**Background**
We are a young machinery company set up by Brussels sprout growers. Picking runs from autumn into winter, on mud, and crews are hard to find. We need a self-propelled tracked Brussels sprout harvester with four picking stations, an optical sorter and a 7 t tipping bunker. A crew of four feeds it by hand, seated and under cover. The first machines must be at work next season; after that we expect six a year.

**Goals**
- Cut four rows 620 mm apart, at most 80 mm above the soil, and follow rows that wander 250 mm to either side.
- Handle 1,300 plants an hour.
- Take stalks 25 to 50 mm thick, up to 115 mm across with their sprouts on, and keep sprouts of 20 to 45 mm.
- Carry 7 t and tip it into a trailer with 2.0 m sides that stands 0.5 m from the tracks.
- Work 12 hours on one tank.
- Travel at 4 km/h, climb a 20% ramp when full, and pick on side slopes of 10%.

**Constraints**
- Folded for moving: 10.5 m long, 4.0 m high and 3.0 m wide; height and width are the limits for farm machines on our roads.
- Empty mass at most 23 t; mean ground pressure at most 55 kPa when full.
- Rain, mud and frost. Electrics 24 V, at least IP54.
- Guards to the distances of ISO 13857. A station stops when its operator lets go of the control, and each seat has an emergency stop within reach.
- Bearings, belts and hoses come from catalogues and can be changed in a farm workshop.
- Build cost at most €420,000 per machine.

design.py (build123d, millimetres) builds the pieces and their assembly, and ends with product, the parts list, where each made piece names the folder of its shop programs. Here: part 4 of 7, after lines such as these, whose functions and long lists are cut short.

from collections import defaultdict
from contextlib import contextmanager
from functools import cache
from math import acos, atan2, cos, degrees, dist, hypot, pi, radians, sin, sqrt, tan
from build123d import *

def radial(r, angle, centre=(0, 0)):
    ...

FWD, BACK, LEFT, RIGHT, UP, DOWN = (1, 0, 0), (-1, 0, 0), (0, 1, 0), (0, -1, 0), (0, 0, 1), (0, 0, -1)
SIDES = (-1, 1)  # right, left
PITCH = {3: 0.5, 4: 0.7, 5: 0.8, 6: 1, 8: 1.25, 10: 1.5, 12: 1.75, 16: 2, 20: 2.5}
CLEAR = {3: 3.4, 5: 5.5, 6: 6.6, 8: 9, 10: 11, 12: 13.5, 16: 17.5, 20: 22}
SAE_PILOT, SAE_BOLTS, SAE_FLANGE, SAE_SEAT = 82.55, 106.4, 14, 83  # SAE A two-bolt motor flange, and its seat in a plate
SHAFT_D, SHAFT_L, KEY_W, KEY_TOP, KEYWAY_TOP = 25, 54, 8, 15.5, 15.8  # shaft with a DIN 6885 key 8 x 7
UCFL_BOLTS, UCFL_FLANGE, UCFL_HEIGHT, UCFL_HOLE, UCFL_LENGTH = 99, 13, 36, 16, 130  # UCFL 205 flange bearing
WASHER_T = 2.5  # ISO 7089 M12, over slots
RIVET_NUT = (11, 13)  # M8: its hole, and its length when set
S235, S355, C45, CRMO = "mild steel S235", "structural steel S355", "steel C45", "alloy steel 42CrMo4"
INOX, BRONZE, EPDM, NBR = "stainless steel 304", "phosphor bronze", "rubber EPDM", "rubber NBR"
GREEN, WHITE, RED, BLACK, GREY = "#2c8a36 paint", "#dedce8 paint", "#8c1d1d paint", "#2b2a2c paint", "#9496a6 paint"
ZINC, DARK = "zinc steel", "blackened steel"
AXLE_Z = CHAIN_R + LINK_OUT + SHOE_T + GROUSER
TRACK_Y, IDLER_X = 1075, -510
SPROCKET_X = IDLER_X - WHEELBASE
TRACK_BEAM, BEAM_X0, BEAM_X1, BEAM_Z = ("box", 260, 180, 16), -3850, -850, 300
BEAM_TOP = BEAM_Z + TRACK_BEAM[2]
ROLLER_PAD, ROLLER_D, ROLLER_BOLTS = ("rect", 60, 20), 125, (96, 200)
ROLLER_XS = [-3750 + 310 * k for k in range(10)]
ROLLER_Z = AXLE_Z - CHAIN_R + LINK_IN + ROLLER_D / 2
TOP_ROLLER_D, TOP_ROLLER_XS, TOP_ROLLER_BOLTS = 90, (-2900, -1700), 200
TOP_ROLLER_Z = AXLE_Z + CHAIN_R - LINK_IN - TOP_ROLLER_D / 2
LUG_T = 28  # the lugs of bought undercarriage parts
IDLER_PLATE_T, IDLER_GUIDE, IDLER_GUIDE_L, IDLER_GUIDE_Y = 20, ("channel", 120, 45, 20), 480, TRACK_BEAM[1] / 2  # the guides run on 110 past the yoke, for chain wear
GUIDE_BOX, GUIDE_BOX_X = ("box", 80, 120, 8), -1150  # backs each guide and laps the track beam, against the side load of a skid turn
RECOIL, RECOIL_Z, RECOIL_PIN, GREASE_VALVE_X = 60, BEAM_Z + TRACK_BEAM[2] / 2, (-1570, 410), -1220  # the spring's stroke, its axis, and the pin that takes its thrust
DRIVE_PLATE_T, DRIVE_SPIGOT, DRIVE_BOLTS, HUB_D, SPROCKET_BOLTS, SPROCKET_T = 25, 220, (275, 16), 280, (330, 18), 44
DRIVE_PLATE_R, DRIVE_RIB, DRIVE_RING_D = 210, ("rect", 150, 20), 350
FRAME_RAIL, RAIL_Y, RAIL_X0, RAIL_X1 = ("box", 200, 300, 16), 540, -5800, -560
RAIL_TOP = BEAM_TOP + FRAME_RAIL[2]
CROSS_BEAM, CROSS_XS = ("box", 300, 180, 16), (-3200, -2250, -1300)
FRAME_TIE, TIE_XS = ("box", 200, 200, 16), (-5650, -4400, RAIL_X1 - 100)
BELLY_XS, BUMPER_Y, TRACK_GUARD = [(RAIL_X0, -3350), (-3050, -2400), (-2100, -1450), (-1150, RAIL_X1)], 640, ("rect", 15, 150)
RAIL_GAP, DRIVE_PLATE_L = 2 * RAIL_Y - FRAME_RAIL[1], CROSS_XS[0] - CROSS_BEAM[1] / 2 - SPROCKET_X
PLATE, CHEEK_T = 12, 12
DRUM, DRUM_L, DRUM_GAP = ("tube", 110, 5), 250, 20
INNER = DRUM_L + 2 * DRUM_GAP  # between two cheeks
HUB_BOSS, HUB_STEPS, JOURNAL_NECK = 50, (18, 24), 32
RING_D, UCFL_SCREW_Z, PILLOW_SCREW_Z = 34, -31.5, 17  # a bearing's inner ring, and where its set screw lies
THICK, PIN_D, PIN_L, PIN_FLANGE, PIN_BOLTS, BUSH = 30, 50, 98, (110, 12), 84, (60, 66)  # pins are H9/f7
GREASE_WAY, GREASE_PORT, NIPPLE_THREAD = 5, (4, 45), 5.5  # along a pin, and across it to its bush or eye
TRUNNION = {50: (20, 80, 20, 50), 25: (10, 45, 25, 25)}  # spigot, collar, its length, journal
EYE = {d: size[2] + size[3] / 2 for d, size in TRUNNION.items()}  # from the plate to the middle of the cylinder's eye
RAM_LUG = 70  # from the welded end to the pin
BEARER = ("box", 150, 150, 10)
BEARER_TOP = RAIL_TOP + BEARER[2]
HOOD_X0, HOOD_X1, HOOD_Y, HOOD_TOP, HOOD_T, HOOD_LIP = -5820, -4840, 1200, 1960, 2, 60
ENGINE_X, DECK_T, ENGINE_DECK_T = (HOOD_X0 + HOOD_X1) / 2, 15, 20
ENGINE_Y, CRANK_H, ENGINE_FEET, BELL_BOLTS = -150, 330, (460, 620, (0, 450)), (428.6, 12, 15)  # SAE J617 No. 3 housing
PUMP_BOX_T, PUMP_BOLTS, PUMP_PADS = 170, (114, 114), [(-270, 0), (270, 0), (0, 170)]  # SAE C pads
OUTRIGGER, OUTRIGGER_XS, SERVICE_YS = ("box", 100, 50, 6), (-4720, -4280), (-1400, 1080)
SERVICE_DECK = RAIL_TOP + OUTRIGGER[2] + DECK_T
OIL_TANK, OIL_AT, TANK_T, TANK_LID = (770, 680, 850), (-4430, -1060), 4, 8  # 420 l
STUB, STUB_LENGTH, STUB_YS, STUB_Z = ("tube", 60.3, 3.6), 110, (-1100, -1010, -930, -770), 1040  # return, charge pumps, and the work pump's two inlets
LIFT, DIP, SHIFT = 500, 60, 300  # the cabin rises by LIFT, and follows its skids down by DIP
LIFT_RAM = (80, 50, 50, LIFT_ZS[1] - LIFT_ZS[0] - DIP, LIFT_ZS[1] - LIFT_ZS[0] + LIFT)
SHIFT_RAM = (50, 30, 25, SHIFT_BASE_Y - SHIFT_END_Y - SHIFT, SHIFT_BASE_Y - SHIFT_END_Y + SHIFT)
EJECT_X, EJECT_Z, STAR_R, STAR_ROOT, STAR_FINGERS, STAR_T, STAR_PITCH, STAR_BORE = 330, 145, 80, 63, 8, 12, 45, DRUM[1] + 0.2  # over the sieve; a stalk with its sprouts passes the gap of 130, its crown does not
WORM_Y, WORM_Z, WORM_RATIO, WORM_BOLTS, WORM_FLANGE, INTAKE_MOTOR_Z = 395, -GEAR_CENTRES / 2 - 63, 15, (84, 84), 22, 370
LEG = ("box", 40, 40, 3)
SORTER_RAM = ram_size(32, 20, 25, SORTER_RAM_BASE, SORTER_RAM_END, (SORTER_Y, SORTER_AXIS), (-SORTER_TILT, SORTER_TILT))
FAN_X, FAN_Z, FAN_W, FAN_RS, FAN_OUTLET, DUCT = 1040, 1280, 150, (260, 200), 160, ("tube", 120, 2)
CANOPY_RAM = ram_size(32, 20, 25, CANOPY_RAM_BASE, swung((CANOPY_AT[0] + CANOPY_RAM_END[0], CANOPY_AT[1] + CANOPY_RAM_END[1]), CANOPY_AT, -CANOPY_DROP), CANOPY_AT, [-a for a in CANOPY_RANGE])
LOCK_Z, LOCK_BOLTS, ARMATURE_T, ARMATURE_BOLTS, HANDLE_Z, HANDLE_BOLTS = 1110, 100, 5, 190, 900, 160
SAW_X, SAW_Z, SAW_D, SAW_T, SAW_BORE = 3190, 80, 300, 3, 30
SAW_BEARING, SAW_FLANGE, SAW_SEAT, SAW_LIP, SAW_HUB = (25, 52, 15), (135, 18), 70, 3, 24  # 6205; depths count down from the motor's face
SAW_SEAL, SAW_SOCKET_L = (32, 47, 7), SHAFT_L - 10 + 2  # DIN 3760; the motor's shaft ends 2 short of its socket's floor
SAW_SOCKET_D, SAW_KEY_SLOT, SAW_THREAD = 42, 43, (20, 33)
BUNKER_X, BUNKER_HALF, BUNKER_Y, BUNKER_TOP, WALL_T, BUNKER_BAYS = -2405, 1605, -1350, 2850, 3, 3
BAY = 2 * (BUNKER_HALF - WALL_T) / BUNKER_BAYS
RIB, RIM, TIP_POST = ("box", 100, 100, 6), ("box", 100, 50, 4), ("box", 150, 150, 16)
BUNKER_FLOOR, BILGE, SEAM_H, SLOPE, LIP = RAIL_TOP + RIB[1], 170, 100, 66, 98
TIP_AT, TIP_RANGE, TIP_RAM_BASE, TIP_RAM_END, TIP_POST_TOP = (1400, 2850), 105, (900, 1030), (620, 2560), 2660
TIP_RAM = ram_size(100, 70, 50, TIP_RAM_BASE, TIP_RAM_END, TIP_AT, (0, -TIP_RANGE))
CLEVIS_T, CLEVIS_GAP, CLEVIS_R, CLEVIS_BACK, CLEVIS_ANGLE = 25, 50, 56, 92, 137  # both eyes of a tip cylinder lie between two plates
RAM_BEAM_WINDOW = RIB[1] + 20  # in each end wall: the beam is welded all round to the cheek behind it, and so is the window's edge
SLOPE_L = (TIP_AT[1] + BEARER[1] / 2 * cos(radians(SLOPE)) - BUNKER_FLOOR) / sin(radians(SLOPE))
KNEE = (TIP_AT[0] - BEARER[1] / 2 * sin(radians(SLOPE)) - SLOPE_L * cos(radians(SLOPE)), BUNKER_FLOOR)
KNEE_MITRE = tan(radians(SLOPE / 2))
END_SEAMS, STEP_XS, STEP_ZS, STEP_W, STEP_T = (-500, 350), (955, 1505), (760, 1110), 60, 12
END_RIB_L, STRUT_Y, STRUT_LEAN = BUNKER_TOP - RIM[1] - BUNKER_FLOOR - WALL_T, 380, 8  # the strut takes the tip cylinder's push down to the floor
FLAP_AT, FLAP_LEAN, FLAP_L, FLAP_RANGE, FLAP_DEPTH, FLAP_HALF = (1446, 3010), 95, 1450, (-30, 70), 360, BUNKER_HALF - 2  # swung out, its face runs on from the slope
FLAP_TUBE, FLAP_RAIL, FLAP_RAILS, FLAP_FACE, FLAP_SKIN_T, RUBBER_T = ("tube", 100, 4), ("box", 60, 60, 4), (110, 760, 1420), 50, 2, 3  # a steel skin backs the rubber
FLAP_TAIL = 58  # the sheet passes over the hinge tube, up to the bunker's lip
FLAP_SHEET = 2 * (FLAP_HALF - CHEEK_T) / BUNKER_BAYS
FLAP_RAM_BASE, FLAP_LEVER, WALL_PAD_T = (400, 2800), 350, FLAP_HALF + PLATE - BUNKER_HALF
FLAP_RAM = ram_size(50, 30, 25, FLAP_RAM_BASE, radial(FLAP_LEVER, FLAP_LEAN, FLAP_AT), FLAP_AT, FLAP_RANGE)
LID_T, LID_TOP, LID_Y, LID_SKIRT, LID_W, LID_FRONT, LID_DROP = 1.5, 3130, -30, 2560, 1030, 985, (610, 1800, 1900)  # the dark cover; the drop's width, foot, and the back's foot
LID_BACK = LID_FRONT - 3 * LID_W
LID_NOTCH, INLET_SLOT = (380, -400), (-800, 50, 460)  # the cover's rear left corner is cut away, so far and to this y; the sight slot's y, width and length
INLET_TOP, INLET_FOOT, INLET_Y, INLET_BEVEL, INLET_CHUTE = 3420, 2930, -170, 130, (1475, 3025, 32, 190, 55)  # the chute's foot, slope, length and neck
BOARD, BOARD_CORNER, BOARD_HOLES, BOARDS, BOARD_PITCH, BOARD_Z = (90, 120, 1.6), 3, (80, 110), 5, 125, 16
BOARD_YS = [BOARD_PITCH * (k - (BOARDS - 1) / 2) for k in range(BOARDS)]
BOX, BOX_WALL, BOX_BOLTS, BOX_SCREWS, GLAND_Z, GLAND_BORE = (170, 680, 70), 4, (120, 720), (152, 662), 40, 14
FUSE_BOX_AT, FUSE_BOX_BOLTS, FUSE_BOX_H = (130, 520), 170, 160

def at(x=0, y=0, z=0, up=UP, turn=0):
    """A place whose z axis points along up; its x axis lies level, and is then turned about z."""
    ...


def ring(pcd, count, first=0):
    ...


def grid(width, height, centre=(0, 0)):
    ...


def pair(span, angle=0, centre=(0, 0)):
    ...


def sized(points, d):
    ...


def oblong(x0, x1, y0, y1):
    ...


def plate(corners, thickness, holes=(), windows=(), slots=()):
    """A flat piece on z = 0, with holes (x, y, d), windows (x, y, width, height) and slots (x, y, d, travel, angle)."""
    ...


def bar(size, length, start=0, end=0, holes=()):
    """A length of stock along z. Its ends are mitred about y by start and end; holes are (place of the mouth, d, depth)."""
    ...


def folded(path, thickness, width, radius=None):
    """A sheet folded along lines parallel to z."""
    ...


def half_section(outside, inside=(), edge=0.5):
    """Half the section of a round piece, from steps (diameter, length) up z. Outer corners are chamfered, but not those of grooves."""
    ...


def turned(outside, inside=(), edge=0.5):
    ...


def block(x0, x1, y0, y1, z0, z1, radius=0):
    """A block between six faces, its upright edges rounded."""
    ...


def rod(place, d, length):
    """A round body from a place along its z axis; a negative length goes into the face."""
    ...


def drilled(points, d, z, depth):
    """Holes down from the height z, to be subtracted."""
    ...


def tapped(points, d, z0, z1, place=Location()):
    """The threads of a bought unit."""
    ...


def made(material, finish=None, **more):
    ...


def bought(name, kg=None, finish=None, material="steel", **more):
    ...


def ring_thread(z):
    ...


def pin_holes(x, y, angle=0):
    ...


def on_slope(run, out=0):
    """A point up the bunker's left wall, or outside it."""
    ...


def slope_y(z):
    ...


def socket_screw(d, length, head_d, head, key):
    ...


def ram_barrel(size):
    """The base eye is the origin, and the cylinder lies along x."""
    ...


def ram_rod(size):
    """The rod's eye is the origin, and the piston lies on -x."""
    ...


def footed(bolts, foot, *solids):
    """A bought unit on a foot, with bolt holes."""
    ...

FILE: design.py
def make_saw_spindle():
    """z runs down from its socket, which takes the motor's shaft and key."""
    seat = 2 * SAW_BEARING[2] + SAW_HUB + SAW_T
    with BuildPart() as piece:
        revolve(half_section([(SAW_SOCKET_D, 54), (31, SAW_SEAT - 10 - 54), (SHAFT_D + 0.01, seat), (16, 5), SAW_THREAD], [(SHAFT_D + 0.04, SAW_SOCKET_L), (0, SAW_SEAT + seat + 28 - SAW_SOCKET_L)]), Axis.Z)
        with BuildSketch(Plane.YZ):
            SlotOverall(2 * SAW_KEY_SLOT, KEY_W + 0.04, rotation=90)
        extrude(amount=25, mode=Mode.SUBTRACT)
    return piece.part


def make_saw_bearing():
    return turned([SAW_BEARING[1:]], [(33.7, SAW_BEARING[2])], 0.3)


def make_saw_bearing_ring():
    return turned([(33.6, SAW_BEARING[2])], [(SHAFT_D, SAW_BEARING[2])], 0)


def make_saw_seal():
    bore, outside, width = SAW_SEAL
    return turned([(outside + 0.04, width)], [(bore + 0.02, width)], 0.3)

def make_saw_flange():
    return turned([(SAW_SEAL[0], 12), (100, SAW_HUB - 12), (SAW_BORE - 0.05, SAW_T + 2)], [(SHAFT_D + 0.04, SAW_HUB + SAW_T + 2)], 0.4)


def make_saw_clamp():
    return turned([(100, 10)], [(SAW_BORE, 3), (21, 7)])


def make_saw_blade():
    teeth = [radial(SAW_D / 2 - depth, 360 * (k + share) / 24) for k in range(24) for depth, share in ((14, 0), (0, 0.95))]
    return plate(teeth, SAW_T, [(0, 0, SAW_BORE)])


# ---- Bunker

def make_tip_bearer():
    return bar(TIP_POST, TIP_AT[0] + TIP_POST[1] / 2 + RAIL_Y + FRAME_RAIL[1] / 2)


def make_tip_post():
    return bar(TIP_POST, TIP_POST_TOP - BEARER_TOP)


def make_post_cap():
    return plate([(x, y, 12) for x, y in oblong(-TIP_POST[1] / 2, TIP_POST[1] / 2, -TIP_POST[2] / 2, TIP_POST[2] / 2)], PLATE)


def make_post_gusset():
    return plate([(0, 0), (0, 600), (-25, 600), (-300, 25), (-300, 0)], PLATE)


def make_tip_lug():
    foot = TIP_POST_TOP + PLATE - TIP_AT[1]
    return plate([(-70, foot), (70, foot), (70, 70, 65), (-70, 70, 65)], THICK, pin_holes(0, 0, 90))


def make_tip_ram_lug():
    foot, half, r = BEARER_TOP + PLATE - TIP_RAM_BASE[1], TIP_POST[1] / 2, CLEVIS_R
    return plate([(-half, foot), (half, foot), (r, 0), (r, r, r - 2), (-r, r, r - 2), (-r, 0)], CLEVIS_T, pin_holes(0, 0))


def make_clevis_plate():
    r = CLEVIS_R
    return plate([(-r, -r, r - 2), (CLEVIS_BACK, -r), (CLEVIS_BACK, r), (-r, r, r - 2)], CLEVIS_T, pin_holes(0, 0, 90))


def make_clevis_bridge():
    return plate(oblong(CLEVIS_R, CLEVIS_BACK, -CLEVIS_R, CLEVIS_R), CLEVIS_GAP)


def make_ram_beam():
    """Between the hinge cheeks; it takes the bending from the tip cylinders"""
    return bar(RIB, 2 * BUNKER_HALF)


def make_bunker_floor():
    y, z = BUNKER_Y + WALL_T / 2, BUNKER_FLOOR + WALL_T / 2
    return folded([(y, z + BILGE + SEAM_H), (y, z + BILGE), (y + BILGE, z), (KNEE[0] - WALL_T / 2 * KNEE_MITRE, z), on_slope(SEAM_H, -WALL_T / 2)], WALL_T, BAY)


def make_bunker_wall():
    return plate(oblong(0, BAY, BUNKER_FLOOR + WALL_T / 2 + BILGE + SEAM_H, BUNKER_TOP), WALL_T)


def make_bunker_slope():
    return plate(oblong(0, BAY, SEAM_H, SLOPE_L + LIP), WALL_T)


def make_right_end_wall():
    return plate([(BUNKER_Y, BUNKER_TOP), (BUNKER_Y, BUNKER_FLOOR + BILGE), (BUNKER_Y + BILGE, BUNKER_FLOOR), (END_SEAMS[0], BUNKER_FLOOR), (END_SEAMS[0], BUNKER_TOP)], WALL_T)


def make_middle_end_wall():
    return plate(oblong(*END_SEAMS, BUNKER_FLOOR, BUNKER_TOP), WALL_T)


def make_left_end_wall():
    corners = [(END_SEAMS[1], BUNKER_FLOOR), KNEE, (slope_y(BUNKER_TOP), BUNKER_TOP), (END_SEAMS[1], BUNKER_TOP)]
    return plate(corners, WALL_T, windows=[(*TIP_RAM_END, RAM_BEAM_WINDOW, RAM_BEAM_WINDOW)])


def make_floor_rib():
    return bar(RIB, KNEE[0] + RIB[1] / 2 * KNEE_MITRE - BUNKER_Y - BILGE, end=-SLOPE / 2)


def make_slope_rib():
    return bar(RIB, SLOPE_L - BEARER[1] / 2 + RIB[1] / 2 * KNEE_MITRE, start=SLOPE / 2)


def make_wall_rib():
    return bar(RIM, BUNKER_TOP - RIM[1] - BUNKER_FLOOR - BILGE - 10)


def make_end_rib():
    return bar(RIM, END_RIB_L)


def make_end_strut():
    return bar(RIM, (TIP_RAM_END[1] - RIB[2] / 2 - BUNKER_FLOOR - WALL_T) / cos(radians(STRUT_LEAN)), STRUT_LEAN, STRUT_LEAN)


def make_tip_beam():
    return bar(BEARER, 2 * BUNKER_HALF)


def make_bunker_rim():
    return bar(RIM, BUNKER_BAYS * BAY)


def make_bunker_tie():
    return bar(RIM, slope_y(BUNKER_TOP - RIM[1] / 2) - WALL_T / sin(radians(SLOPE)) - BUNKER_Y - WALL_T - RIM[2], end=90 - SLOPE)


def make_hinge_cheek():
    (ay, az), (py, pz), (hy, hz) = TIP_RAM_END, TIP_AT, FLAP_AT
    corners = [(ay - 125, az - 125, 60), (py + 120, pz - 110, 60), (hy + 90, hz + 90, 70), (hy - 90, hz + 90, 70), (py - 200, pz, 100), (ay - 125, az + 125, 40)]
    return plate(corners, THICK, [(*TIP_AT, 100.4), (*FLAP_AT, PIN_FLANGE[0] + 0.4)])


def make_pin_seat():
    with BuildPart() as piece:
        revolve(half_section([(PIN_FLANGE[0], THICK)], [(PIN_D, THICK)], 1), Axis.Z)
        with Locations(*pair(PIN_BOLTS)):
            Hole(6)
    return piece.part


def make_step():
    return folded([(STEP_XS[0], STEP_ZS[1]), (STEP_XS[0], STEP_ZS[0]), (STEP_XS[1], STEP_ZS[0]), (STEP_XS[1], STEP_ZS[1])], STEP_T, STEP_W, 22)


def make_tip_cylinder():
    return ram_barrel(TIP_RAM)


def make_tip_rod():
    return ram_rod(TIP_RAM)


# ---- Bunker cover and inlet

def make_cover_leg():
    return bar(LEG, LID_TOP - LID_T - LEG[1] - BUNKER_TOP)


def make_cover_rail():
    return bar(LEG, LID_FRONT - LID_BACK)


def make_cover_left_rail():
    return bar(LEG, LID_FRONT - LID_BACK - LID_NOTCH[0])


def make_cover_rear_bar():
    return bar(LEG, LID_NOTCH[1] - BUNKER_Y - LEG[1])


def make_cover_bar():
    return bar(LEG, LID_Y - BUNKER_Y - 2 * LEG[1])


def make_cover_panel():
    y, z = BUNKER_Y - LID_T / 2, LID_TOP - LID_T / 2
    return folded([(y, LID_SKIRT), (y, z), (LID_Y, z)], LID_T, LID_W)


def make_cover_rear_panel():
    with BuildPart() as piece:
        add(make_cover_panel())
        add(block(LID_NOTCH[1], LID_Y, LID_SKIRT, LID_TOP, 0, LID_NOTCH[0]), mode=Mode.SUBTRACT)
    return piece.part


def make_cover_drop():
    return plate([(0, LID_SKIRT), (0, LID_DROP[1], 20), (LID_DROP[0] - 120, LID_DROP[1], 60), (LID_DROP[0], LID_SKIRT)], LID_T)


def make_cover_back():
    return plate(oblong(BUNKER_Y - LID_T, LID_NOTCH[1], LID_DROP[2], LID_TOP), LID_T)


def make_cover_skirt():
    return plate(oblong(LID_FRONT, BUNKER_HALF, LID_SKIRT, INLET_FOOT), LID_T)


def inlet_corners(inset):
    y, z = BUNKER_Y - LID_T + inset, INLET_TOP - inset
    return [(y, z - INLET_BEVEL), (y + INLET_BEVEL, z), (INLET_Y - inset, z)]


def make_inlet_box():
    corners, length, (y, width, run) = inlet_corners(LID_T / 2), BUNKER_HALF - LID_FRONT, INLET_SLOT
    with BuildPart() as piece:
        add(folded([(corners[0][0], INLET_FOOT), *corners, (corners[-1][0], BUNKER_TOP + LID_T / 2), (INLET_Y + 40, BUNKER_TOP + LID_T / 2)], LID_T, length, 6))
        with BuildSketch(Plane((y, INLET_TOP, length / 2), UP, LEFT)):
            SlotOverall(run, width)
        extrude(amount=-LID_T, mode=Mode.SUBTRACT)
    return piece.part


def make_inlet_back():
    corners = inlet_corners(0)
    return plate([(corners[0][0], LID_TOP), *[(*corner, 7.5) for corner in corners], (corners[-1][0], LID_TOP)], LID_T)


def make_inlet_chute():
    """Wide enough for the elevator at both ends of the cabin's shift."""
    (length, neck), half = INLET_CHUTE[3:], INNER / 2
    edge = [(0, half), (neck, half), (neck, half + SHIFT), (length, half + SHIFT, 15)]
    return plate([*edge, *[(x, -y, *r) for x, y, *r in edge[::-1]]], WALL_T)


def chute_edge(side):
    """From the neck of the inlet chute to an upper corner."""
    length, neck = INLET_CHUTE[3:]
    return (neck + 4, side * (DRUM_L / 2 + 5)), (length - 6, side * (INNER / 2 + SHIFT - 10))


def make_chute_wall():
    return plate(oblong(0, round(dist(*chute_edge(1))), 0, 60), WALL_T)


# ---- Flap; its pieces lie along x from the hinge, with y toward the bunker

def make_flap_arm():
    corners = [(0, 0), (26, -45), (FLAP_L, -45, 10), (FLAP_L, 60, 10), (FLAP_L - 200, FLAP_DEPTH, 30), (780, FLAP_DEPTH, 100), (100, 170, 30), (74, 47), (10, 47)]
    return plate(corners, CHEEK_T, [(0, 0, 100)])


def make_flap_tube():
    return bar(FLAP_TUBE, 2 * (FLAP_HALF - BUSH[1]))


def make_flap_rail():
    return bar(FLAP_RAIL, BUNKER_BAYS * FLAP_SHEET)


def make_flap_skin():
    return plate(oblong(0, FLAP_SHEET, 0, FLAP_L), FLAP_SKIN_T)


def make_flap_sheet():
    return plate(oblong(0, FLAP_SHEET, -FLAP_TAIL, FLAP_L), RUBBER_T)


def ram_pad(thickness):
    return plate([(x, y, 15) for x, y in oblong(-42, 42, -42, 42)], thickness, [(0, 0, 25)])


def make_flap_pad():
    return ram_pad(PLATE)


def make_wall_pad():
    return ram_pad(WALL_PAD_T)


def make_flap_cylinder():
    return ram_barrel(FLAP_RAM)


def make_flap_rod():
    return ram_rod(FLAP_RAM)


# ---- Electrics

def make_fuse_box():
    return footed(pair(FUSE_BOX_BOLTS, 90), (100, 200), block(-50, 50, -65, 65, 0, FUSE_BOX_H, 8))


def make_driver_board():
    return plate([(x, y, BOARD_CORNER) for x, y in oblong(-BOARD[0] / 2, BOARD[0] / 2, -BOARD[1] / 2, BOARD[1] / 2)], BOARD[2], sized(grid(*BOARD_HOLES), 3.2))


def board_screws():
    return [spot for y in BOARD_YS for spot in grid(*BOARD_HOLES, (0, y))]


def make_board_box():
    x, y = BOX[0] / 2, BOX[1] / 2
    with BuildPart() as piece:
        add([block(-x, x, -y, y, 0, BOX[2], 8), block(-75, 75, -y - 35, y + 35, 0, 8, 8)])
        add([rod(at(side * x, gland, GLAND_Z, (side, 0, 0)), 28, 22) for side in SIDES for gland in BOARD_YS])
        add(block(BOX_WALL - x, x - BOX_WALL, BOX_WALL - y, y - BOX_WALL, BOX_WALL, BOX[2], 4), mode=Mode.SUBTRACT)
        add([rod(at(*spot), 7, BOARD_Z) for spot in board_screws()] + [rod(at(*spot), 15, BOX[2]) for spot in grid(*BOX_SCREWS)])
        add([rod(at(-x - 30, gland, GLAND_Z, FWD), GLAND_BORE, BOX[0] + 60) for gland in BOARD_YS], mode=Mode.SUBTRACT)
        add(drilled(board_screws(), 3, BOARD_Z, 10) + drilled(grid(*BOX_SCREWS), 5, BOX[2], 14) + drilled(grid(*BOX_BOLTS), CLEAR[8], 8, 8), mode=Mode.SUBTRACT)
    return piece.part


def make_board_box_lid():
    return plate([(x, y, 8) for x, y in oblong(-BOX[0] / 2, BOX[0] / 2, -BOX[1] / 2, BOX[1] / 2)], BOX_WALL, sized(grid(*BOX_SCREWS), CLEAR[5]))


def make_board_screw():
    return socket_screw(3, 8, 5.5, 3, 2.5)


def make_lid_screw():
    return socket_screw(5, 12, 8.5, 5, 4)


# ---- What is made of what, and what is bought

FINAL_DRIVE = "track final drive: two-speed piston motor 80/36 cm3, 400 bar, planetary gearbox 75:1, spring-applied brake 550 N m, speed encoder"
IDLER = "track idler 473 with sliding yoke, recoil spring of 110 kN preload and grease cylinder"
MAST_ROLLER = "sealed combined mast roller 158 x 52 on a weld-on stud, 70 kN, its side roller shimmed by 3 each way"
ORBITAL = "hydraulic orbital motor 100 cm3, 175 bar, 240 N m, SAE A, with speed encoder"
SMALL_ORBITAL = "hydraulic orbital motor 32 cm3, 175 bar, 80 N m, SAE A, with speed encoder"
GEAR_MOTOR = "hydraulic gear motor 8 cm3, 200 bar, 23 N m, 3000 rpm, SAE A, with outrigger bearing and speed encoder"
CHOPPER_MOTOR = "hydraulic gear motor 14 cm3, 200 bar, 40 N m, 3000 rpm, SAE A, with outrigger bearing and speed encoder"
def ram_pieces(name, size, finish=BLACK, valve="holding"):
    bore, piston_rod, _, shut, opened = size
    title = f"hydraulic cylinder {bore}/{piston_rod} x {round(opened - shut)}, 200 bar, with {valve} valve and position encoder"
    barrel, shaft = (opened - shut + 2 * bore) * bore ** 2 * 0.44, shut * piston_rod ** 2 + bore ** 3 / 2
    return {f"{name} cylinder": bought(title, round(barrel * pi / 4 * 7.85e-6, 1), finish), f"{name} rod": bought(title, round(shaft * pi / 4 * 7.85e-6, 1), "chrome")}
WORM = "worm gearbox size 63, 15:1, 160 N m, with input and output shafts"
CARDAN = "telescopic jointed shaft 42, two universal joints"
DOOR_HINGE = "bolt-on door hinge 100 with a stop at 90 degrees"
LARGE_FAN, SMALL_FAN = (f"centrifugal leaf fan {2 * r} with hydraulic gear motor 8 cm3, 23 N m, and speed encoder" for r in FAN_RS)
PIECES = {
    # Bolts are class 10.9, and each has a lock nut or goes in with thread lock.
    "Bolt M8x16, thread lock": bought("ISO4017 M8x16"),
    "Bolt M8x20": bought("ISO4017 M8x20"),
    "Bolt M10x30": bought("ISO4017 M10x30"),
    "Bolt M12x25": bought("ISO4017 M12x25"),
    "Bolt M12x30": bought("ISO4017 M12x30"),
    "Flange bolt": bought("flange bolt DIN 6921 M12 x 25", 0.048, ZINC, threads=[{"male": True, "d": 12, "pitch": PITCH[12], "from": [0, 0, 0], "to": [0, 0, -25]}]),
    "Rivet nut": bought("knurled rivet nut M8 with flush head", 0.006, ZINC, threads=tapped([(0, 0)], 8, 0, -RIVET_NUT[1])),
    "Grease nipple": bought("grease nipple DIN 71412 M6", 0.003, ZINC, threads=[{"male": True, "d": 6, "pitch": PITCH[6], "from": [0, 0, 0], "to": [0, 0, -NIPPLE_THREAD]}]),
    "Drain plug": bought("magnetic drain plug M20 with bonded seal", 0.06, ZINC, threads=[{"male": True, "d": 20, "pitch": PITCH[20], "from": [0, 0, 0], "to": [0, 0, -PLATE]}]),
    "Bolt M12x45": bought("ISO4017 M12x45"),
    "Bolt M16x45": bought("ISO4017 M16x45"),
    "Bolt M20x50": bought("ISO4017 M20x50"),
    "Nut M12": bought("ISO7040 M12"),
    "Washer M12": bought("ISO7089 M12"),
    "Nut M20": bought("ISO7040 M20"),
    "Set screw, thread lock": bought("ISO4026 M8x10"),
    "Ring screw, thread lock": bought("ISO4026 M6x6"),
    "Circlip 20": bought("circlip DIN 471 20", 0.002, DARK, "spring steel"),
    "Circlip 25": bought("circlip DIN 471 25", 0.002, DARK, "spring steel"),
    "Circlip 50": bought("circlip DIN 471 50", 0.012, DARK, "spring steel"),
    "Circlip 52": bought("circlip DIN 472 52", 0.01, DARK, "spring steel"),
    "Circlip 100": bought("circlip DIN 471 100", 0.054, DARK, "spring steel"),
    "Circlip 150": bought("circlip DIN 472 150", 0.135, DARK, "spring steel"),
    "Track chain": bought("steel track chain, 171.45 pitch, 54 triple-grouser shoes of 750", 1500, "#3a3634 paint"),
    "Sprocket": bought("track sprocket, 21 teeth, 171.45 pitch", 52, BLACK),
    "Final drive": bought(FINAL_DRIVE, 110, BLACK, threads=tapped(ring(*DRIVE_BOLTS), 20, -TRACK_BEAM[1] / 2, LUG_T - TRACK_BEAM[1] / 2)),
    "Final drive hub": bought(FINAL_DRIVE, 105, "#55524f paint", threads=tapped(ring(*SPROCKET_BOLTS), 16, -SPROCKET_T / 2, -SPROCKET_T / 2 - DRIVE_PLATE_T)),
    "Idler yoke": bought(IDLER, 32, BLACK),
    "Idler wheel": bought(IDLER, 92, BLACK),
    "Recoil unit": bought(IDLER, 58, BLACK),
    "Recoil pin": made(CRMO, ZINC),
    "Idler guide": made(S355, BLACK),
    "Guide box": made(S355, BLACK),
    "Track roller axle": bought("sealed track roller 125", 8, BLACK),
    "Track roller": bought("sealed track roller 125", 16, "#55524f paint"),
    "Top roller axle": bought("sealed carrier roller 90", 6, BLACK),
    "Top roller": bought("sealed carrier roller 90", 8, "#55524f paint"),
    "Track beam": made(S355, BLACK),
    "Roller pad": made(S355, BLACK),
    "Idler plate": made(S355, BLACK),
    "Drive plate": made(S355, BLACK),
    "Drive ring": made(S355, BLACK),
    "Drive rib": made(S355, BLACK),
    "Cross beam": made(S355, BLACK),
    "Frame rail": made(S355, BLACK),
    **{name: made(S355, BLACK) for name in ("Frame tie", "Bumper", "Track guard", "Rear belly plate", "Middle belly plate", "Front belly plate")},
    "Orbital motor": bought(ORBITAL, 5.6, BLACK),
    "Orbital motor shaft": bought(ORBITAL, 0.33),
    "Small orbital motor": bought(SMALL_ORBITAL, 5.2, BLACK),
    "Small orbital motor shaft": bought(SMALL_ORBITAL, 0.33),
    "Gear motor": bought(GEAR_MOTOR, 4.2, "#8a8d90 paint"),
    "Gear motor shaft": bought(GEAR_MOTOR, 0.33),
    "Chopper motor": bought(CHOPPER_MOTOR, 4.6, "#8a8d90 paint"),
    "Chopper motor shaft": bought(CHOPPER_MOTOR, 0.33),
    "Bearing hub": bought("sealed two-bolt bearing hub with 25 keyed shaft", 1.6, BLACK),
    "Bearing hub shaft": bought("sealed two-bolt bearing hub with 25 keyed shaft", 0.46),
    "Flange bearing": bought("flange bearing UCFL 205, sealed, with set screws", 0.5, "#35507a paint", "cast iron"),
    "Flange bearing ring": bought("flange bearing UCFL 205, sealed, with set screws", 0.12, threads=ring_thread(UCFL_SCREW_Z)),
    "Tail roller axle": bought("conveyor roller 110 x 250 with sealed bearings", 1.1, threads=[*tapped([(0, 0)], 12, INNER / 2, INNER / 2 - 25), *tapped([(0, 0)], 12, -INNER / 2, 25 - INNER / 2)]),
    "Tail roller": bought("conveyor roller 110 x 250 with sealed bearings", 3.2, ZINC),
    "Drum tube": made(S235, GREY),
    "Drum hub": made(S355, GREY),
    "Drum journal": made(S355, GREY),
    "Pulley": made(C45, DARK),
    "Spur gear": made(C45, DARK),
    "Flanged pin": made(CRMO, ZINC),
    "Bush": made(BRONZE),
    "Pivot boss": made(S355, GREEN),
    "Large trunnion": made(CRMO, GREY),
    "Small trunnion": made(CRMO, GREY),
    "Ram lug": made(S355, GREY),
    "Stop button": bought("emergency stop button in a box, two contacts 24 V 6 A, IP67", 0.35, "#c0281e plastic", "plastic"),
    "Engine bearer": made(S355, BLACK),
    "Engine deck": made(S355, BLACK),
    "Engine": bought("diesel engine, Stage V, 125 kW at 2200 rpm, SAE 3, with starter and 28 V 100 A alternator, on rubber mounts", 680, "#6b6e72 paint", "cast iron",
                     threads=tapped(ring(*BELL_BOLTS), 10, 0, -25, at(0, 0, CRANK_H, RIGHT))),
    "Pump gearbox": bought("pump drive gearbox, SAE 3 input, three SAE C pads", 135, "#22307e paint", "cast iron", threads=tapped([p for pad in PUMP_PADS for p in grid(*PUMP_BOLTS, pad)], 12, PUMP_BOX_T, PUMP_BOX_T - 25)),
    "Travel pump": bought("closed-loop axial piston pump 56 cm3, 400 bar, 24 V control, spring-centred, with charge pump, loop flushing valve and external servo supply", 46, BLACK, "cast iron"),
    "Work pump": bought("tandem axial piston pump 2 x 100 cm3, electronic load sensing to 200 bar, 105 kW limiter, relief and 24 V dump valves", 115, BLACK, "cast iron"),
    "Return filter": bought("return line filter 450 l/min with bypass and inlet manifold", 18, ZINC, "aluminium"),
    "Cooler": bought("cooler pack 800 x 830 with fan cowl: water, charge air and oil cores, and a case oil core with 1.5 bar bypass", 100, BLACK, "aluminium"),
    "Bulkhead": made(S235, BLACK),
    "Bulkhead seal": made(EPDM, "black rubber"),
    "Travel stop valve": bought("hydraulic safety block, PL d: two monitored 3/2 valves in series for each of two circuits, 24 V 1.2 A, vented without current", 9, ZINC),
    "Drain block": bought("hydraulic drain manifold, six inlets and one outlet", 2.5, ZINC, "aluminium"),
    "Hood top": made(S235, GREEN),
    "Hood front": made(S235, GREEN),
    "Hood back": made(S235, GREEN),
    "Service hatch": made(S235, GREEN),
    "Hood left end": made(S235, GREEN),
    "Hood right end": made(S235, GREEN),
    "Intake cowl": made(S235, GREEN),
    "Outrigger": made(S355, BLACK),
    "Service deck": made(S355, BLACK),
    "Oil tank wall": made(S235, GREEN),
    "Oil tank port wall": made(S235, GREEN),
    "Tank stub": made(S235, GREEN),
    "Oil tank lid": made(S235, GREEN),
    "Tank baffle": made(S235),
    "Cleanout cover": made(S235, GREEN),
    "Cleanout gasket": made(NBR, "black rubber"),
    "Oil tank base": made(S235, GREEN),
    "Fuel tank wall": made(S235, BLACK),
    "Fuel tank lid": made(S235, BLACK),
    "Fuel tank base": made(S235, BLACK),
    **{name: made(S235, BLACK) for name in ("Dip pipe", "Filler riser", "Filler pipe")},
    "Filler upstand": made(S235, BLACK),
    "Vent pipe": made(S235, BLACK),
    "Filler neck": bought("weld-on steel filler neck 76 with vented cap, dipstick and breather port", 0.7, GREY),
    "Battery": bought("lead-acid starter battery 12 V 180 Ah in its clamp tray", 48, "black plastic", "lead"),
    "Isolator": bought("battery isolator switch 24 V 250 A with 100 A fuse", 0.8, "#c0281e plastic", "plastic"),
    "Control cabinet": bought("IP66 control cabinet with safety PLC, two-channel safety relay, two 80 A safety contactors and fuses, 24 V", 55, GREY),
    "Compressor": bought("hydraulically driven air compressor 8 bar with receiver and dryer", 85, "#35507a paint"),
    "Valve bank": bought("proportional valve bank, 7 compensated sections with relief valves, load pressure sensor and CAN sensor inputs, 24 V 1.2 A coils", 42, ZINC),
    "Mast post": made(S355, BLACK),
    "Mast box": made(S355, BLACK),
    "Float station": bought("accumulator station for ground pressure control: 10 l bladder at 30 bar, proportional reducing and relieving valve, holding valve, 24 V float valves, pressure sensor", 58, BLACK),
    "Rail cap": made(S355, BLACK),
    "Mast tie": made(S355, BLACK),
    "Lift foot": made(S355, BLACK),
    "Carriage cheek": made(S355, RED),
    "Carriage head": made(S355, RED),
    "Fork arm": made(S355, RED),
    "Fork tie": made(S355, RED),
    "Front shift rail": made(S355, RED),
    "Rear shift rail": made(S355, RED),
    "Shift lug": made(S355, RED),
    "Cabin lug": made(S355, RED),
    "Mast roller stud": bought(MAST_ROLLER, 4.6),
    "Mast roller": bought(MAST_ROLLER, 4),
    **ram_pieces("Lift", LIFT_RAM, valve="hose burst"),  # their holding valve is in the float station
    **ram_pieces("Shift", SHIFT_RAM),
    "Station plate": made(S355, RED),
    "Station rib": made(S355, RED),
    "Motor plate": made(S355, RED),
    "Jaw plate": made(S355, RED),
    "Head belt guard": made(S235, RED),
    "Intake belt guard": made(S235, RED),
    "Eject motor cheek": made(INOX),
    "Eject bearing cheek": made(INOX),
    "Eject star": made(EPDM, "black rubber"),
    "Head hood": made(INOX),
    "Right head hood": made(INOX),
    "Hood apron": made(INOX),
    "Apron cheek": made(INOX),
    "Intake cheek": made(S355, RED),
    "Stalk tube": made(S235, RED),
    "Stalk sensor": bought("diffuse photoelectric sensor 24 V, IP67, with mounting lug", 0.08, "#d8b21c plastic", "plastic"),
    "Gear lug": made(S355, RED),
    "Head plate": made(S355, RED),
    "Head drum": made(S355, RED),
    "Head spindle": made(C45, ZINC),
    "Main bearing": bought("ball bearing 6020-2RS, 100 x 150 x 24", 0.85),
    "Main bearing ring": bought("ball bearing 6020-2RS, 100 x 150 x 24", 0.4),
    "Rotor disc": made(C45, "#c2a860 zinc steel"),
    "Rotor screw, thread lock": bought("ISO10642 M8x35"),
    "Knife arm": made(CRMO, ZINC),
    "Knife blade": made("stainless steel 420"),
    "Blade screw, thread lock": bought("ISO7380 M5x12"),
    "Pivot screw": bought("shoulder screw ISO 7379 12 x 20, M10, thread lock", 0.04, DARK, threads=[{"male": True, "d": 10, "pitch": 1.5, "from": [0, 0, -20], "to": [0, 0, -36]}]),
    "Knife stop": bought("grooved pin ISO 8740 8 x 30", 0.012, ZINC),
    "Arm anchor": bought("round-head grooved pin 6 x 30", 0.009, ZINC),
    "Disc anchor": bought("round-head grooved pin 6 x 50", 0.013, ZINC),
    "Knife spring": made(INOX),
    "Head belt": bought("V-belt SPA 1782", 0.21, "black rubber", "rubber"),
    "Centring arm": made(S355, RED),
    "Buffer": bought("rubber buffer 40 x 46 with M8 stud", 0.09, "black rubber", "rubber", threads=[{"male": True, "d": 8, "pitch": 1.25, "from": [0, 0, 0], "to": [0, 0, -10]}]),
    "Intake roller": made(C45, DARK),
    "Swing arm": made(S355, RED),
    "Lower swing arm": made(S355, RED),
    "Swing tube": made(S355, RED),
    "Swing pin": made(C45, ZINC),
    "Clamp anchor": bought("round-head grooved pin 16 x 60", 0.13, ZINC),
    "Clamp spring": made("spring steel", ZINC),
    "Shaft yoke": bought(CARDAN, 0.2, ZINC),
    "Shaft cross": bought(CARDAN, 0.04),
    "Shaft sleeve": bought(CARDAN, 0.33, DARK),
    "Shaft bar": bought(CARDAN, 0.32, ZINC),
    "Spring pin": bought("spring pin ISO 8752 8 x 40", 0.01, DARK, "spring steel"),
    "Worm gearbox": bought(WORM, 6, "#8a8d90 paint", "aluminium", threads=tapped(grid(*WORM_BOLTS), 12, 0, -WORM_FLANGE)),
    "Worm gearbox input": bought(WORM, 1.1),
    "Worm gearbox output": bought(WORM, 1.6),
    "Intake belt": bought("V-belt SPA 1432", 0.17, "black rubber", "rubber"),
    "Chopper housing": made(S235, RED),
    "Chopper guard": made(S235, RED),
    "Chopper lid": made(S355, RED),
    "Chopper bridge": made(S355, RED),
    "Chopper foot": made(S355, RED),
    "Chopper tube": made(S235, GREY),
    "Chopper knife": made("wear steel 450 HB", DARK),
    "Knife holder": made(S355, GREY),
    "Shear bar": made("wear steel 450 HB", DARK),
    "Motor cheek": made(S355, GREY),
    "Bearing cheek": made(S355, GREY),
    "Tail cheek": made(S355, GREY),
    "Foot cheek": made(S355, GREY),
    "Elevator boot": made(INOX),
    "Boot side": made(INOX),
    **{name: made(S235, GREY) for name in ("Elevator guide", "Sieve guide", "Sorter guide", "Belt kerb")},
    "Conveyor tie": made(S235, GREY),
    "Elevator side": made(S235, "#55585f paint"),
    "Sorter side": made(S235, GREY),
    "Sieve wall": made(S235, GREY),
    "Side sieve wall": made(S235, GREY),
    "Side sieve guide": made(S235, GREY),
    "Spreader side": made(S235, GREY),
    "Spreader low side": made(S235, GREY),
    "Front plough": made(S235, GREY),
    "Rear plough": made(S235, GREY),
    "Elevator belt": bought("laced food-grade belt 250 x 5830 with cleats 45 high", 11, "white rubber", "rubber"),
    "Sieve belt": bought("laced coated rod sieve belt 250, gaps 15", 3, "black rubber", "rubber"),
    "Side sieve belt": bought("laced coated rod sieve belt 250 x 990, gaps 15", 0.8, "black rubber", "rubber"),
    "Sorter belt": bought("laced food-grade belt 250 x 2950", 3.6, "#3b6fb5 rubber", "rubber"),
    "Spreader belt": bought("laced food-grade belt 250 x 5400", 6.6, "white rubber", "rubber"),
    "Elevator cover": made(INOX),
    "Elevator bracket": made(S235, GREY),
    "Sieve leg": made(S235, GREY),
    "Suction duct": made(S235, GREY),
    "Long suction duct": made(S235, GREY),
    "Cross duct": made(S235, GREY),
    "Long cross duct": made(S235, GREY),
    "Duct leg": made(S235, GREY),
    "Suction wall": made(S235, GREY),
    "Suction port wall": made(S235, GREY),
    "Suction lid": made(S235, GREY),
    "Sorter yoke": made(S355, GREY),
    "Sorter pivot": made(S355, GREY),
    "Pillow block": bought("pillow block bearing UCP 205, sealed, with set screws", 0.65, "#35507a paint", "cast iron"),
    "Pillow block ring": bought("pillow block bearing UCP 205, sealed, with set screws", 0.12, threads=ring_thread(PILLOW_SCREW_Z)),
    "Optical sorter": bought("optical sorter head: colour cameras, lights, inclination sensor and 12 air nozzles, 24 V 200 W", 60, INOX, "stainless steel"),
    **ram_pieces("Sorter", SORTER_RAM),
    "Large leaf fan": bought(LARGE_FAN, 28, GREEN),
    "Large impeller": bought(LARGE_FAN, 10, ZINC),
    "Small leaf fan": bought(SMALL_FAN, 22, GREEN),
    "Small impeller": bought(SMALL_FAN, 7, ZINC),
    "Side beam": made(S355, WHITE),
    "Floor beam": made(S355, WHITE),
    "Rear floor beam": made(S355, WHITE),
    "Wheel beam": made(S355, WHITE),
    "Hanger flange": made(S355, RED),
    "Sill": made(S235, WHITE),
    "Door step": made(S235, BLACK),
    "Wheel hanger": made(S355, RED),
    "Shift hanger": made(S355, RED),
    "Rear floor": made(S235, GREY),
    "Middle floor": made(S235, GREY),
    "Hatch frame": made(S235, WHITE),
    "Hinge stile": made(S235, WHITE),
    "Lock stile": made(S235, WHITE),
    "Door rail": made(S235, WHITE),
    "Door top panel": made(S235, WHITE),
    "Door hinge": bought(DOOR_HINGE, 0.33, WHITE),
    "Door hinge leaf": bought(DOOR_HINGE, 0.18, WHITE),
    "Door lock": bought("electromagnetic guard lock with coded switch, PL e, 24 V, holds 1000 N, and 100 N without current", 0.6, "black plastic", threads=tapped(pair(LOCK_BOLTS, 90), 8, 0, 12)),
    "Lock armature": bought("coded armature plate for an electromagnetic guard lock", 0.25, ZINC),
    "Door handle": bought("bow handle 160", 0.2, WHITE, "aluminium"),
    "Front floor": made(S235, GREY),
    "Skid": made(S235, GREEN),
    "Skid post": made(S235, BLACK),
    **{f"{where} post": made(S235, WHITE) for where in ("Rear", "Middle", "Station", "Front")},
    **{f"{where} {part}": made(S235, WHITE) for where in ("Rear", "Middle", "Front") for part in ("wall rail", "lower panel")},
    **{f"{where} window": made("PC", "#4a4658 plastic") for where in ("Rear", "Middle", "Front")},
    **{f"{where} upper panel": made(S235, WHITE) for where in ("Rear", "Front")},
    **{f"{where} back panel": made(S235, WHITE) for where in ("Right", "Elevator", "Middle", "Left")},
    **{f"{where} seal": made(EPDM, "black rubber") for where in ("Rear", "Middle", "Front", "Canopy")},
    "Crush tube": made(S235, WHITE),
    "Eave rail": made(S235, WHITE),
    "Cross rail": made(S235, WHITE),
    "Back rail": made(S235, WHITE),
    "Hose grommet": made(EPDM, "black rubber"),
    "Hanger": made(S355, RED),
    "Hanger bolt": bought("ISO4017 M12x110"),
    "Roof rim": made(S235, WHITE),
    "Roof bow": made(S235, WHITE),
    "Lamp bow": made(S235, WHITE),
    "Roof panel": made(S235, WHITE),
    "Work lamp": bought("LED work lamp 24 V 48 W, IP67", 1.3, "black plastic", "aluminium"),
    "Aerial": bought("GNSS and data aerial with self-adhesive foot", 0.9, "grey plastic", "plastic"),
    "Canopy side": made(S235, WHITE),
    "Canopy rail": made(S235, WHITE),
    "Canopy bar": made(S235, WHITE),
    "Canopy eye": made(S355, WHITE),
    "Canopy pane": made("PC", "#6f6a86 plastic"),
    "Canopy ram plate": made(S355, WHITE),
    **ram_pieces("Canopy", CANOPY_RAM),
    "Seat": bought("operator's seat with low suspension, lap belt and two-channel seat switch 24 V", 18, "black plastic", "vinyl and steel"),
    "Footwell": made(S235, RED),
    "Footwell end": made(S235, RED),
    "Guard rail": made(S235, RED),
    "Rail flange": made(S235, RED),
    "Foot switch": bought("hooded three-position safety foot switch, hold to run, two channels 24 V, IP67", 2.2, "#d8b21c paint", "aluminium"),
    "Button rail": made(S235, WHITE),
    "Partition post": made(S235, WHITE),
    "Partition rail": made(S235, WHITE),
    "Station panel": made(S235, RED),
    "Mouth tube": made(S235, RED),
    "Kick panel": made(S235, RED),
    "Trip ring": bought("pressure-sensitive safety edge, ring 250 x 184 on a self-adhesive carrier, two channels 24 V, PL d", 0.45, "#d8b21c rubber", "rubber"),
    "Terminal": bought("operator terminal with screen and joystick on its stand, 24 V, CAN", 6, "dark grey plastic", "plastic"),
    "Station valve bank": bought("proportional valve bank, 12 compensated sections with relief valves, load pressure sensor and CAN sensor inputs, 24 V 1.2 A coils", 55, ZINC),
    "Saw leg": made(S355, RED),
    "Saw plate": made(S355, RED),
    "Saw guard": made(S235, RED),
    "Saw finger": made(S355, RED),
    "Saw gusset": made(S355, RED),
    "Saw housing": made(C45, DARK),
    "Saw spindle": made(CRMO, DARK),
    "Saw bearing": bought("ball bearing 6205-2RS, 25 x 52 x 15", 0.09),
    "Saw bearing ring": bought("ball bearing 6205-2RS, 25 x 52 x 15", 0.04),
    "Saw seal": bought("radial shaft seal DIN 3760 AS 32 x 47 x 7, NBR, steel case, with dust lip", 0.012, "black rubber"),
    "Saw flange": made(C45, ZINC),
    "Saw clamp": made(C45, ZINC),
    "Saw blade": bought("carbide-tipped saw blade 300 x 3 x 30, 24 teeth", 1.45),
    **{name: made(S355, GREEN) for name in ("Tip bearer", "Tip post", "Post cap", "Post gusset", "Tip lug", "Tip ram lug", "Floor rib", "Slope rib", "End strut", "Tip beam", "Hinge cheek", "Pin seat", "Wall pad")},
    "Ram beam": made(S355, GREEN),
    "Clevis bridge": made(S355, GREEN),
    "Clevis plate": made(S355, GREEN),
    **{name: made(S235, GREEN) for name in ("Bunker floor", "Bunker wall", "Bunker slope", "Right end wall", "Middle end wall", "Left end wall", "Wall rib", "End rib", "Bunker rim", "Bunker tie")},
    **{f"Cover {part}": made(S235, "#4a3c52 paint") for part in ("leg", "rail", "left rail", "bar", "rear bar", "panel", "rear panel", "drop", "back", "skirt")},
    **{f"Inlet {part}": made(S235, GREY) for part in ("box", "back", "chute")},
    "Step": made(S235, WHITE),
    "Chute wall": made(S235, GREY),
    "Flap arm": made(S355, "#6c6e70 paint"),
    "Flap pad": made(S355, "#6c6e70 paint"),
    "Flap tube": made(S355, GREEN),
    "Flap rail": made(S235, BLACK),
    "Flap skin": made(S235, BLACK),
    "Flap sheet": made(EPDM, "black rubber"),
    **ram_pieces("Tip", TIP_RAM, finish=GREEN),
    **ram_pieces("Flap", FLAP_RAM, finish=GREEN),
    "Driver board": made("FR4", "green"),
    "Board box": bought("die-cast enclosure 680 x 170 x 70, IP66, with ten M20 cable glands", 2.9, GREY, "aluminium",
                        threads=tapped(board_screws(), 3, BOARD_Z, BOARD_Z - 10) + tapped(grid(*BOX_SCREWS), 5, BOX[2], BOX[2] - 14)),
    "Board box lid": bought("enclosure lid 680 x 170 with foamed-in seal", 1.2, GREY, "aluminium"),
    "Fuse box": bought("IP66 distribution box with glands, bus terminals and sixteen fuses to 15 A, 24 V", 2.5, GREY, "aluminium"),
    "Board screw": bought("ISO4762 M3x8"),
    "Lid screw": bought("ISO4762 M5x12"),
}

# The build sheet: each copy is entered once, in the order of assembly, with its place, its body and its joins.
places, bodies, order = defaultdict(list), {"frame": []}, []
joins, joints, loops, couples, followers, drives, springs, stops, cables, tyres = ([] for _ in range(10))
work = [{"frame": Location(), "body": "frame", "steps": order}]


def point(x, y, z):
    """A point of the current sub-assembly in the machine's frame."""
    return [round(v, 3) for v in (work[-1]["frame"] * Pos(x, y, z)).position]


def heading(way, place=Location()):
    frame = work[-1]["frame"] * place
    return [round(v, 6) for v in (frame * Pos(*way)).position - frame.position]


@contextmanager
def within(frame=Location(), body=None):
    """Goes on in another frame, or on another body."""
    work.append({**work[-1], "frame": work[-1]["frame"] * frame, "body": body or work[-1]["body"]})
    yield
    work.pop()


@contextmanager
def bench(name, way, travel, frame=Location(), body=None, then=None):
    """A sub-assembly that is built aside and then brought in."""
    steps = []
    work.append({"frame": work[-1]["frame"] * frame, "body": body or work[-1]["body"], "steps": steps})
    yield
    work.pop()
    work[-1]["steps"].append({"group": name, "steps": steps})
    step(["@" + name], heading(way), travel, then)


def enter(piece, place, body=None, **joined):
    places[piece].append(work[-1]["frame"] * place)
    name = f"{piece}-{len(places[piece])}"
    bodies.setdefault(body or work[-1]["body"], []).append(name)
    for kind, others in joined.items():
        joins.extend([name, other, kind] for other in ([others] if isinstance(others, str) else others))
    return name


def step(names, way, travel, then=None):
    """then is a further move on the way out, or a list of them, in the current frame."""
    further = [heading(move) for move in (then if isinstance(then, list) else [then])] if then else []
    moves = {"path": [[round(v * travel, 3) for v in way], *further]} if then else {"from": way, "travel": travel}
    work[-1]["steps"].append({"put": names, **moves})


def put(piece, place, way=None, travel=200, body=None, then=None, **joined):
    """One copy, which comes from way, or else from its own z axis; then is a further move on its way out."""
    name = enter(piece, place, body, **joined)
    step([name], heading(way) if way else heading(UP, place), travel, then)
    return name


def wind(piece, place):
    """A belt or chain, closed round its wheels."""
    name = enter(piece, place)
    work[-1]["steps"].append({"put": [name], "in_place": "wound"})
    return name


def unit(fixed, moving, place, body, way=None, travel=200, spin=None, then=None, **joined):
    """A bought unit: its fixed part and, on another body and turned to spin, its moving part."""
    names = [enter(fixed, place), enter(moving, spin or place, body, **joined)]
    step(names, heading(way) if way else heading(DOWN, place), travel, then)
    return names


def screws(piece, face, points, body=None, travel=50, then=None):
    """Screws, or nuts, at points of a face."""
    return [put(piece, face * Pos(x, y, 0), None, travel, body, then) for x, y in points]


def rivet_nuts(face, points, wall):
    return [put("Rivet nut", face * Pos(x, y, 0), travel=20, crimp=wall) for x, y in points]


def joint(name, where, axis, kind="hinge", on=None, **more):
    """A joint that moves the body of the same name."""
    joints.append({"name": name, "type": kind, "on": on or work[-1]["body"], "moves": name, "at": point(*where), "axis": heading(axis), **more})
    return name


def drive(name, by, rated, peak, speed, **more):
    drives.append({"joint": name, "by": by, "rated": rated, "peak": peak, "speed": speed, **more})

def weld_frame():
    """Track beams, cross beams and rails, MAG welded in a jig."""
    middle = BEAM_Z + TRACK_BEAM[2] / 2
    crosses = [put("Cross beam", at(x, TRACK_Y - TRACK_BEAM[1] / 2, middle, RIGHT), UP) for x in CROSS_XS]
    rails = []
    for side in SIDES:
        y = side * TRACK_Y
        beam = put("Track beam", at(BEAM_X0, y, middle, FWD), (0, side, 0), weld=crosses)
        for dy, _ in pair(ROLLER_BOLTS[1]):
            put("Roller pad", at(BEAM_X0, y + dy, BEAM_Z - ROLLER_PAD[2] / 2, FWD), DOWN, weld=beam)
        put("Track guard", at(BEAM_X0, y + side * (TRACK_BEAM[1] + TRACK_GUARD[1]) / 2, BEAM_Z, FWD), (0, side, 0), weld=beam)
        nose = put("Idler plate", at(BEAM_X1, y, AXLE_Z, FWD), weld=beam)
        for hand in SIDES:
            guide = put("Idler guide", at(BEAM_X1 + IDLER_PLATE_T, y + hand * IDLER_GUIDE_Y, AXLE_Z, FWD, 90 * hand), weld=nose)
            put("Guide box", at(GUIDE_BOX_X, y + hand * (IDLER_GUIDE_Y + GUIDE_BOX[1] / 2), AXLE_Z, FWD), weld=[beam, guide])
        inner = y - side * (TRACK_BEAM[1] + DRIVE_PLATE_T) / 2
        axle = at(SPROCKET_X, inner + DRIVE_PLATE_T / 2, AXLE_Z, RIGHT)
        web = put("Drive plate", axle, (0, -side, 0), weld=[beam, crosses[0]])
        put("Drive ring", axle, (0, side, 0), 50, weld=web)
        for dz, _ in pair(2 * DRIVE_PLATE_R - DRIVE_RIB[2]):
            put("Drive rib", at(SPROCKET_X, inner - side * (DRIVE_PLATE_T + DRIVE_RIB[1]) / 2, AXLE_Z + dz, FWD), (0, -side, 0), 50, weld=web)
        rails.append(put("Frame rail", at(RAIL_X0, side * RAIL_Y, RAIL_TOP - FRAME_RAIL[2] / 2, FWD), UP, 400, weld=crosses))
    ties = [put("Frame tie", at(x, RAIL_GAP / 2, RAIL_TOP - FRAME_RAIL[2] / 2, RIGHT), UP, 400, weld=rails) for x in TIE_XS]
    belly = [put(f"{where} belly plate", at(x, 0, BEAM_TOP - PLATE), DOWN, weld=rails) for where, (x, _) in zip(("Rear", "Middle", "Middle", "Front"), BELLY_XS)]
    put("Bumper", at(RAIL_X0 + FRAME_TIE[1] / 2, BUMPER_Y, BEAM_TOP - PLATE - FRAME_TIE[2] / 2, RIGHT), DOWN, weld=belly[0])
    return rails, ties


def fit_track(side):
    hand, out = ("left" if side > 0 else "right"), (0, side, 0)
    with within(Pos(0, side * TRACK_Y, 0)):
        track = joint(f"{hand} track", (SPROCKET_X, 0, AXLE_Z), LEFT)
        axle = at(SPROCKET_X, 0, AXLE_Z, out)
        motor = unit("Final drive", "Final drive hub", axle, track, out, 500)
        screws("Bolt M20x50", axle * at(z=-TRACK_BEAM[1] / 2 - DRIVE_PLATE_T, up=DOWN), ring(*DRIVE_BOLTS), travel=232)
        sprocket = put("Sprocket", axle, travel=300, body=track)
        screws("Bolt M16x45", axle * Pos(0, 0, DRIVE_PLATE_T - SPROCKET_T / 2), ring(*SPROCKET_BOLTS), track)
        drive(track, motor, 22000, 32000, 250, brake=True)
        # The grease cylinder pushes the idler against the chain, and the spring lets it back when a stone is caught.
        recoil, hub = joint(f"{hand} recoil", (IDLER_X, 0, AXLE_Z), FWD, "slide", range=[-RECOIL, 0]), at(IDLER_X, 0, AXLE_Z, RIGHT)
        idler = joint(f"{hand} idler", (IDLER_X, 0, AXLE_Z), LEFT, on=recoil)
        spring, yoke, wheel = enter("Recoil unit", hub), enter("Idler yoke", hub, recoil), enter("Idler wheel", hub, idler)
        step([spring, yoke, wheel], heading(FWD), 1300)
        pin = put("Recoil pin", at(RECOIL_PIN[0], -side * (TRACK_BEAM[1] / 2 + 8), RECOIL_PIN[1], out), (0, -side, 0), 280)
        put("Circlip 50", at(RECOIL_PIN[0], side * (TRACK_BEAM[1] / 2 + 0.55), RECOIL_PIN[1], out), travel=30, snap=pin)
        for k, x in enumerate(ROLLER_XS, 1):
            roller = joint(f"{hand} roller {k}", (x, 0, ROLLER_Z), LEFT)
            unit("Track roller axle", "Track roller", at(x, 0, ROLLER_Z), roller, DOWN, 100)
            screws("Bolt M16x45", at(x, 0, BEAM_Z - ROLLER_PAD[2] - LUG_T, DOWN), grid(*ROLLER_BOLTS))
        for k, x in enumerate(TOP_ROLLER_XS, 1):
            roller = joint(f"{hand} top roller {k}", (x, 0, TOP_ROLLER_Z), LEFT)
            unit("Top roller axle", "Top roller", at(x, 0, TOP_ROLLER_Z, DOWN), roller, UP, 100)
            screws("Bolt M16x45", at(x + ROLLER_BOLTS[0] / 2, 0, BEAM_TOP + LUG_T), pair(TOP_ROLLER_BOLTS, 90))
        chain = wind("Track chain", at(SPROCKET_X, 0, AXLE_Z, RIGHT))
        stops.extend({"joint": recoil, "at": end, "between": met} for end, met in ((-RECOIL, [yoke, spring]), (0, [wheel, chain])))
        couples.append({"follows": idler, "drive": track, "between": [wheel, sprocket], "belt": chain})
        tyres.append([track, sprocket])


def set_screw(hub, height, body=None, then=None):
    return put("Set screw, thread lock", hub * at(KEY_TOP + 10, 0, height, FWD), travel=100 if then else 20, body=body, then=then)


def insert_bearing(kind, place, screw_z, body, way=None):
    """A bearing unit, slid over its shaft and locked by the set screw in its ring."""
    unit(kind, kind + " ring", place, body, way, 60)
    put("Ring screw, thread lock", place * at(0, SHAFT_D / 2 + 6, screw_z, LEFT), travel=8, body=body)


def flange_bearing(face, body, turn=0):
    """On a face that looks along z."""
    insert_bearing("Flange bearing", face * at(up=DOWN, turn=turn), UCFL_SCREW_Z, body)


def bolt_bearing(face, turn=0, then=None):
    screws("Flange bolt", face * Pos(0, 0, UCFL_FLANGE), pair(UCFL_BOLTS, turn), travel=35, then=then)


def motor(kind, flange, body, spin=None, bolts="Bolt M12x30", travel=35, then=None):
    """A motor bolted to a plate; its shaft is the z axis of flange."""
    names = unit(kind, kind + " shaft", flange, body, travel=70, spin=spin, then=then)
    screws(bolts, flange * at(z=-SAE_FLANGE, up=DOWN), pair(SAE_BOLTS), travel=travel)
    return names


def weld_drum(tube, length):
    """A tube on z from 0, with a keyed hub in its near end and a journal in its far end."""
    shell = put(tube, at())
    put("Drum hub", at(z=-HUB_STEPS[0]), DOWN, 60, weld=shell)
    put("Drum journal", at(z=length - 15), UP, 60, weld=shell)
    return shell


def drive_drum(name, middle, way, then=None, kind="Orbital motor", stars=0, aside=None):
    """A drum about the z axis of middle, between two cheeks; the motor is on -z. It slides in along the bearing cheek's slot."""
    with within(middle):
        joint(name, (0, 0, 0), UP)
        turn = 0 if way == FWD else 180  # the set screw faces the open end
        with bench(name + " drum", way, 158 if then else 135, at(z=-DRUM_L / 2, turn=turn), name, then):
            shell = weld_drum("Drum tube", DRUM_L)
            for k in range(stars):
                put("Eject star", at(z=(DRUM_L - STAR_T) / 2 + STAR_PITCH * (k - (stars - 1) / 2)), travel=DRUM_L, glue=shell)
        face = at(z=INNER / 2 + CHEEK_T)
        flange_bearing(face, name, 90)
        bolt_bearing(face, 90, aside)
        by = motor(kind, at(z=-INNER / 2 - CHEEK_T, turn=-90), name, at(z=-INNER / 2 - CHEEK_T, turn=turn), travel=100, then=aside)
        set_screw(at(z=-DRUM_L / 2 - HUB_STEPS[0], turn=turn), HUB_STEPS[0] / 2, name, then)
    return shell, by


def tail_roller(name, middle, travel, then=None):
    with within(middle):
        joint(name, (0, 0, 0), UP)
        return unit("Tail roller axle", "Tail roller", at(), name, FWD, travel, then=then)[1]


def tail_bolts(middle, cover=0):
    """Into the ends of a tail roller's axle, through the cheeks and a cover, or else a washer."""
    for side in SIDES:
        face = middle * at(0, 0, side * (INNER / 2 + CHEEK_T), (0, 0, side))
        if not cover:
            put("Washer M12", face, travel=20)
        put("Bolt M12x30", face * Pos(0, 0, cover or WASHER_T), travel=35)


def weld_trunnion(d, face, to):
    """On a face that looks along z; gives the middle of the eye that it will carry."""
    name = put("Large trunnion" if d == 50 else "Small trunnion", face * Pos(0, 0, -TRUNNION[d][0]), travel=40, weld=to)
    return {"copy": name, "d": d, "body": work[-1]["body"], "place": work[-1]["frame"] * face * Pos(0, 0, EYE[d])}


def weld_lug(place, to, way=None, piece="Ram lug", length=RAM_LUG, thickness=PLATE):
    """A lug on z = 0 that runs along x from its seam, with its trunnion on +z."""
    name = put(piece, place, way or (place * Pos(1, 0, 0)).position - place.position, 40, weld=to)
    return weld_trunnion(25, place * Pos(length, 0, thickness), name)


def keep(pin, then=None):
    """The circlip on a trunnion."""
    place = work[-1]["frame"].inverse() * pin["place"] * Pos(0, 0, TRUNNION[pin["d"]][3] / 2 + 0.05)
    put(f"Circlip {pin['d']}", place, travel=1.5 * pin["d"], body=pin["body"], then=then, snap=pin["copy"])


def fit_ram(kind, name, base, end, then=None, way=None):
    """A cylinder between two trunnions that point the same way, or one that comes from way into a clevis."""
    local = work[-1]["frame"].inverse()
    a, b = (local * base["place"]).position, (local * end["place"]).position
    axis = (local * base["place"] * Pos(0, 0, 1)).position - a
    barrel = joint(name + " cylinder", a, axis, on=base["body"])
    piston = joint(name + " rod", b, (b - a).normalized(), "slide", on=barrel)
    loops.append({"between": [piston, end["body"]], "at": point(*b), "axis": heading(axis)})
    side = -axis if axis.cross(b - a).Z < -1e-6 else axis  # the ports face up
    names = [enter(f"{kind} {part}", Location(Plane(origin, b - a, side)), body) for part, origin, body in (("cylinder", a, barrel), ("rod", b, piston))]
    step(names, heading(way or axis), 200 if way else 2 * base["d"], then)
    for pin in () if way else (base, end):
        keep(pin, then)
    return names


def flanged_pin(face, body=None, turn=0, then=None):
    """Through a plate whose outer face looks along z."""
    put("Flanged pin", face * at(z=-PIN_L, turn=turn), travel=PIN_L + 5, body=body, then=then)
    screws("Bolt M12x25", face * Pos(0, 0, PIN_FLANGE[1]), pair(PIN_BOLTS, turn), body, 35)
    put("Grease nipple", face * Pos(0, 0, PIN_FLANGE[1]), travel=15, body=body)


def stop_button(face):
    put("Stop button", face, travel=30)
    put("Bolt M8x20", face * Pos(0, 0, 8), travel=30)


def weld_decks(rails):
    bearers = [put("Engine bearer", at(ENGINE_X + dx, HOOD_Y, RAIL_TOP + BEARER[2] / 2, RIGHT), UP, weld=rails) for dx in (-350, 350)]
    put("Engine deck", at(ENGINE_X, 0, BEARER_TOP), weld=bearers)
    outriggers = [put("Outrigger", at(x, SERVICE_YS[1], RAIL_TOP + OUTRIGGER[2] / 2, RIGHT), UP, weld=rails) for x in OUTRIGGER_XS]
    put("Service deck", at(z=SERVICE_DECK - DECK_T), weld=outriggers)


def weld_tank(kind, size, rear):
    base = put(kind + " base", at())
    first = put(kind + " wall", at(z=PLATE), weld=base)
    second = put(rear, at(z=PLATE, turn=180), weld=[base, first], travel=size[2] + 50)
    if size is OIL_TANK:
        put("Tank baffle", Pos(TANK_T - size[0] / 2, 0, PLATE) * upright(sum(STUB_YS[:2]) / 2 - OIL_AT[1], TANK_T), UP, size[2], weld=[base, second])
    return second, put(kind + " lid", at(z=PLATE + size[2]), weld=[first, second])
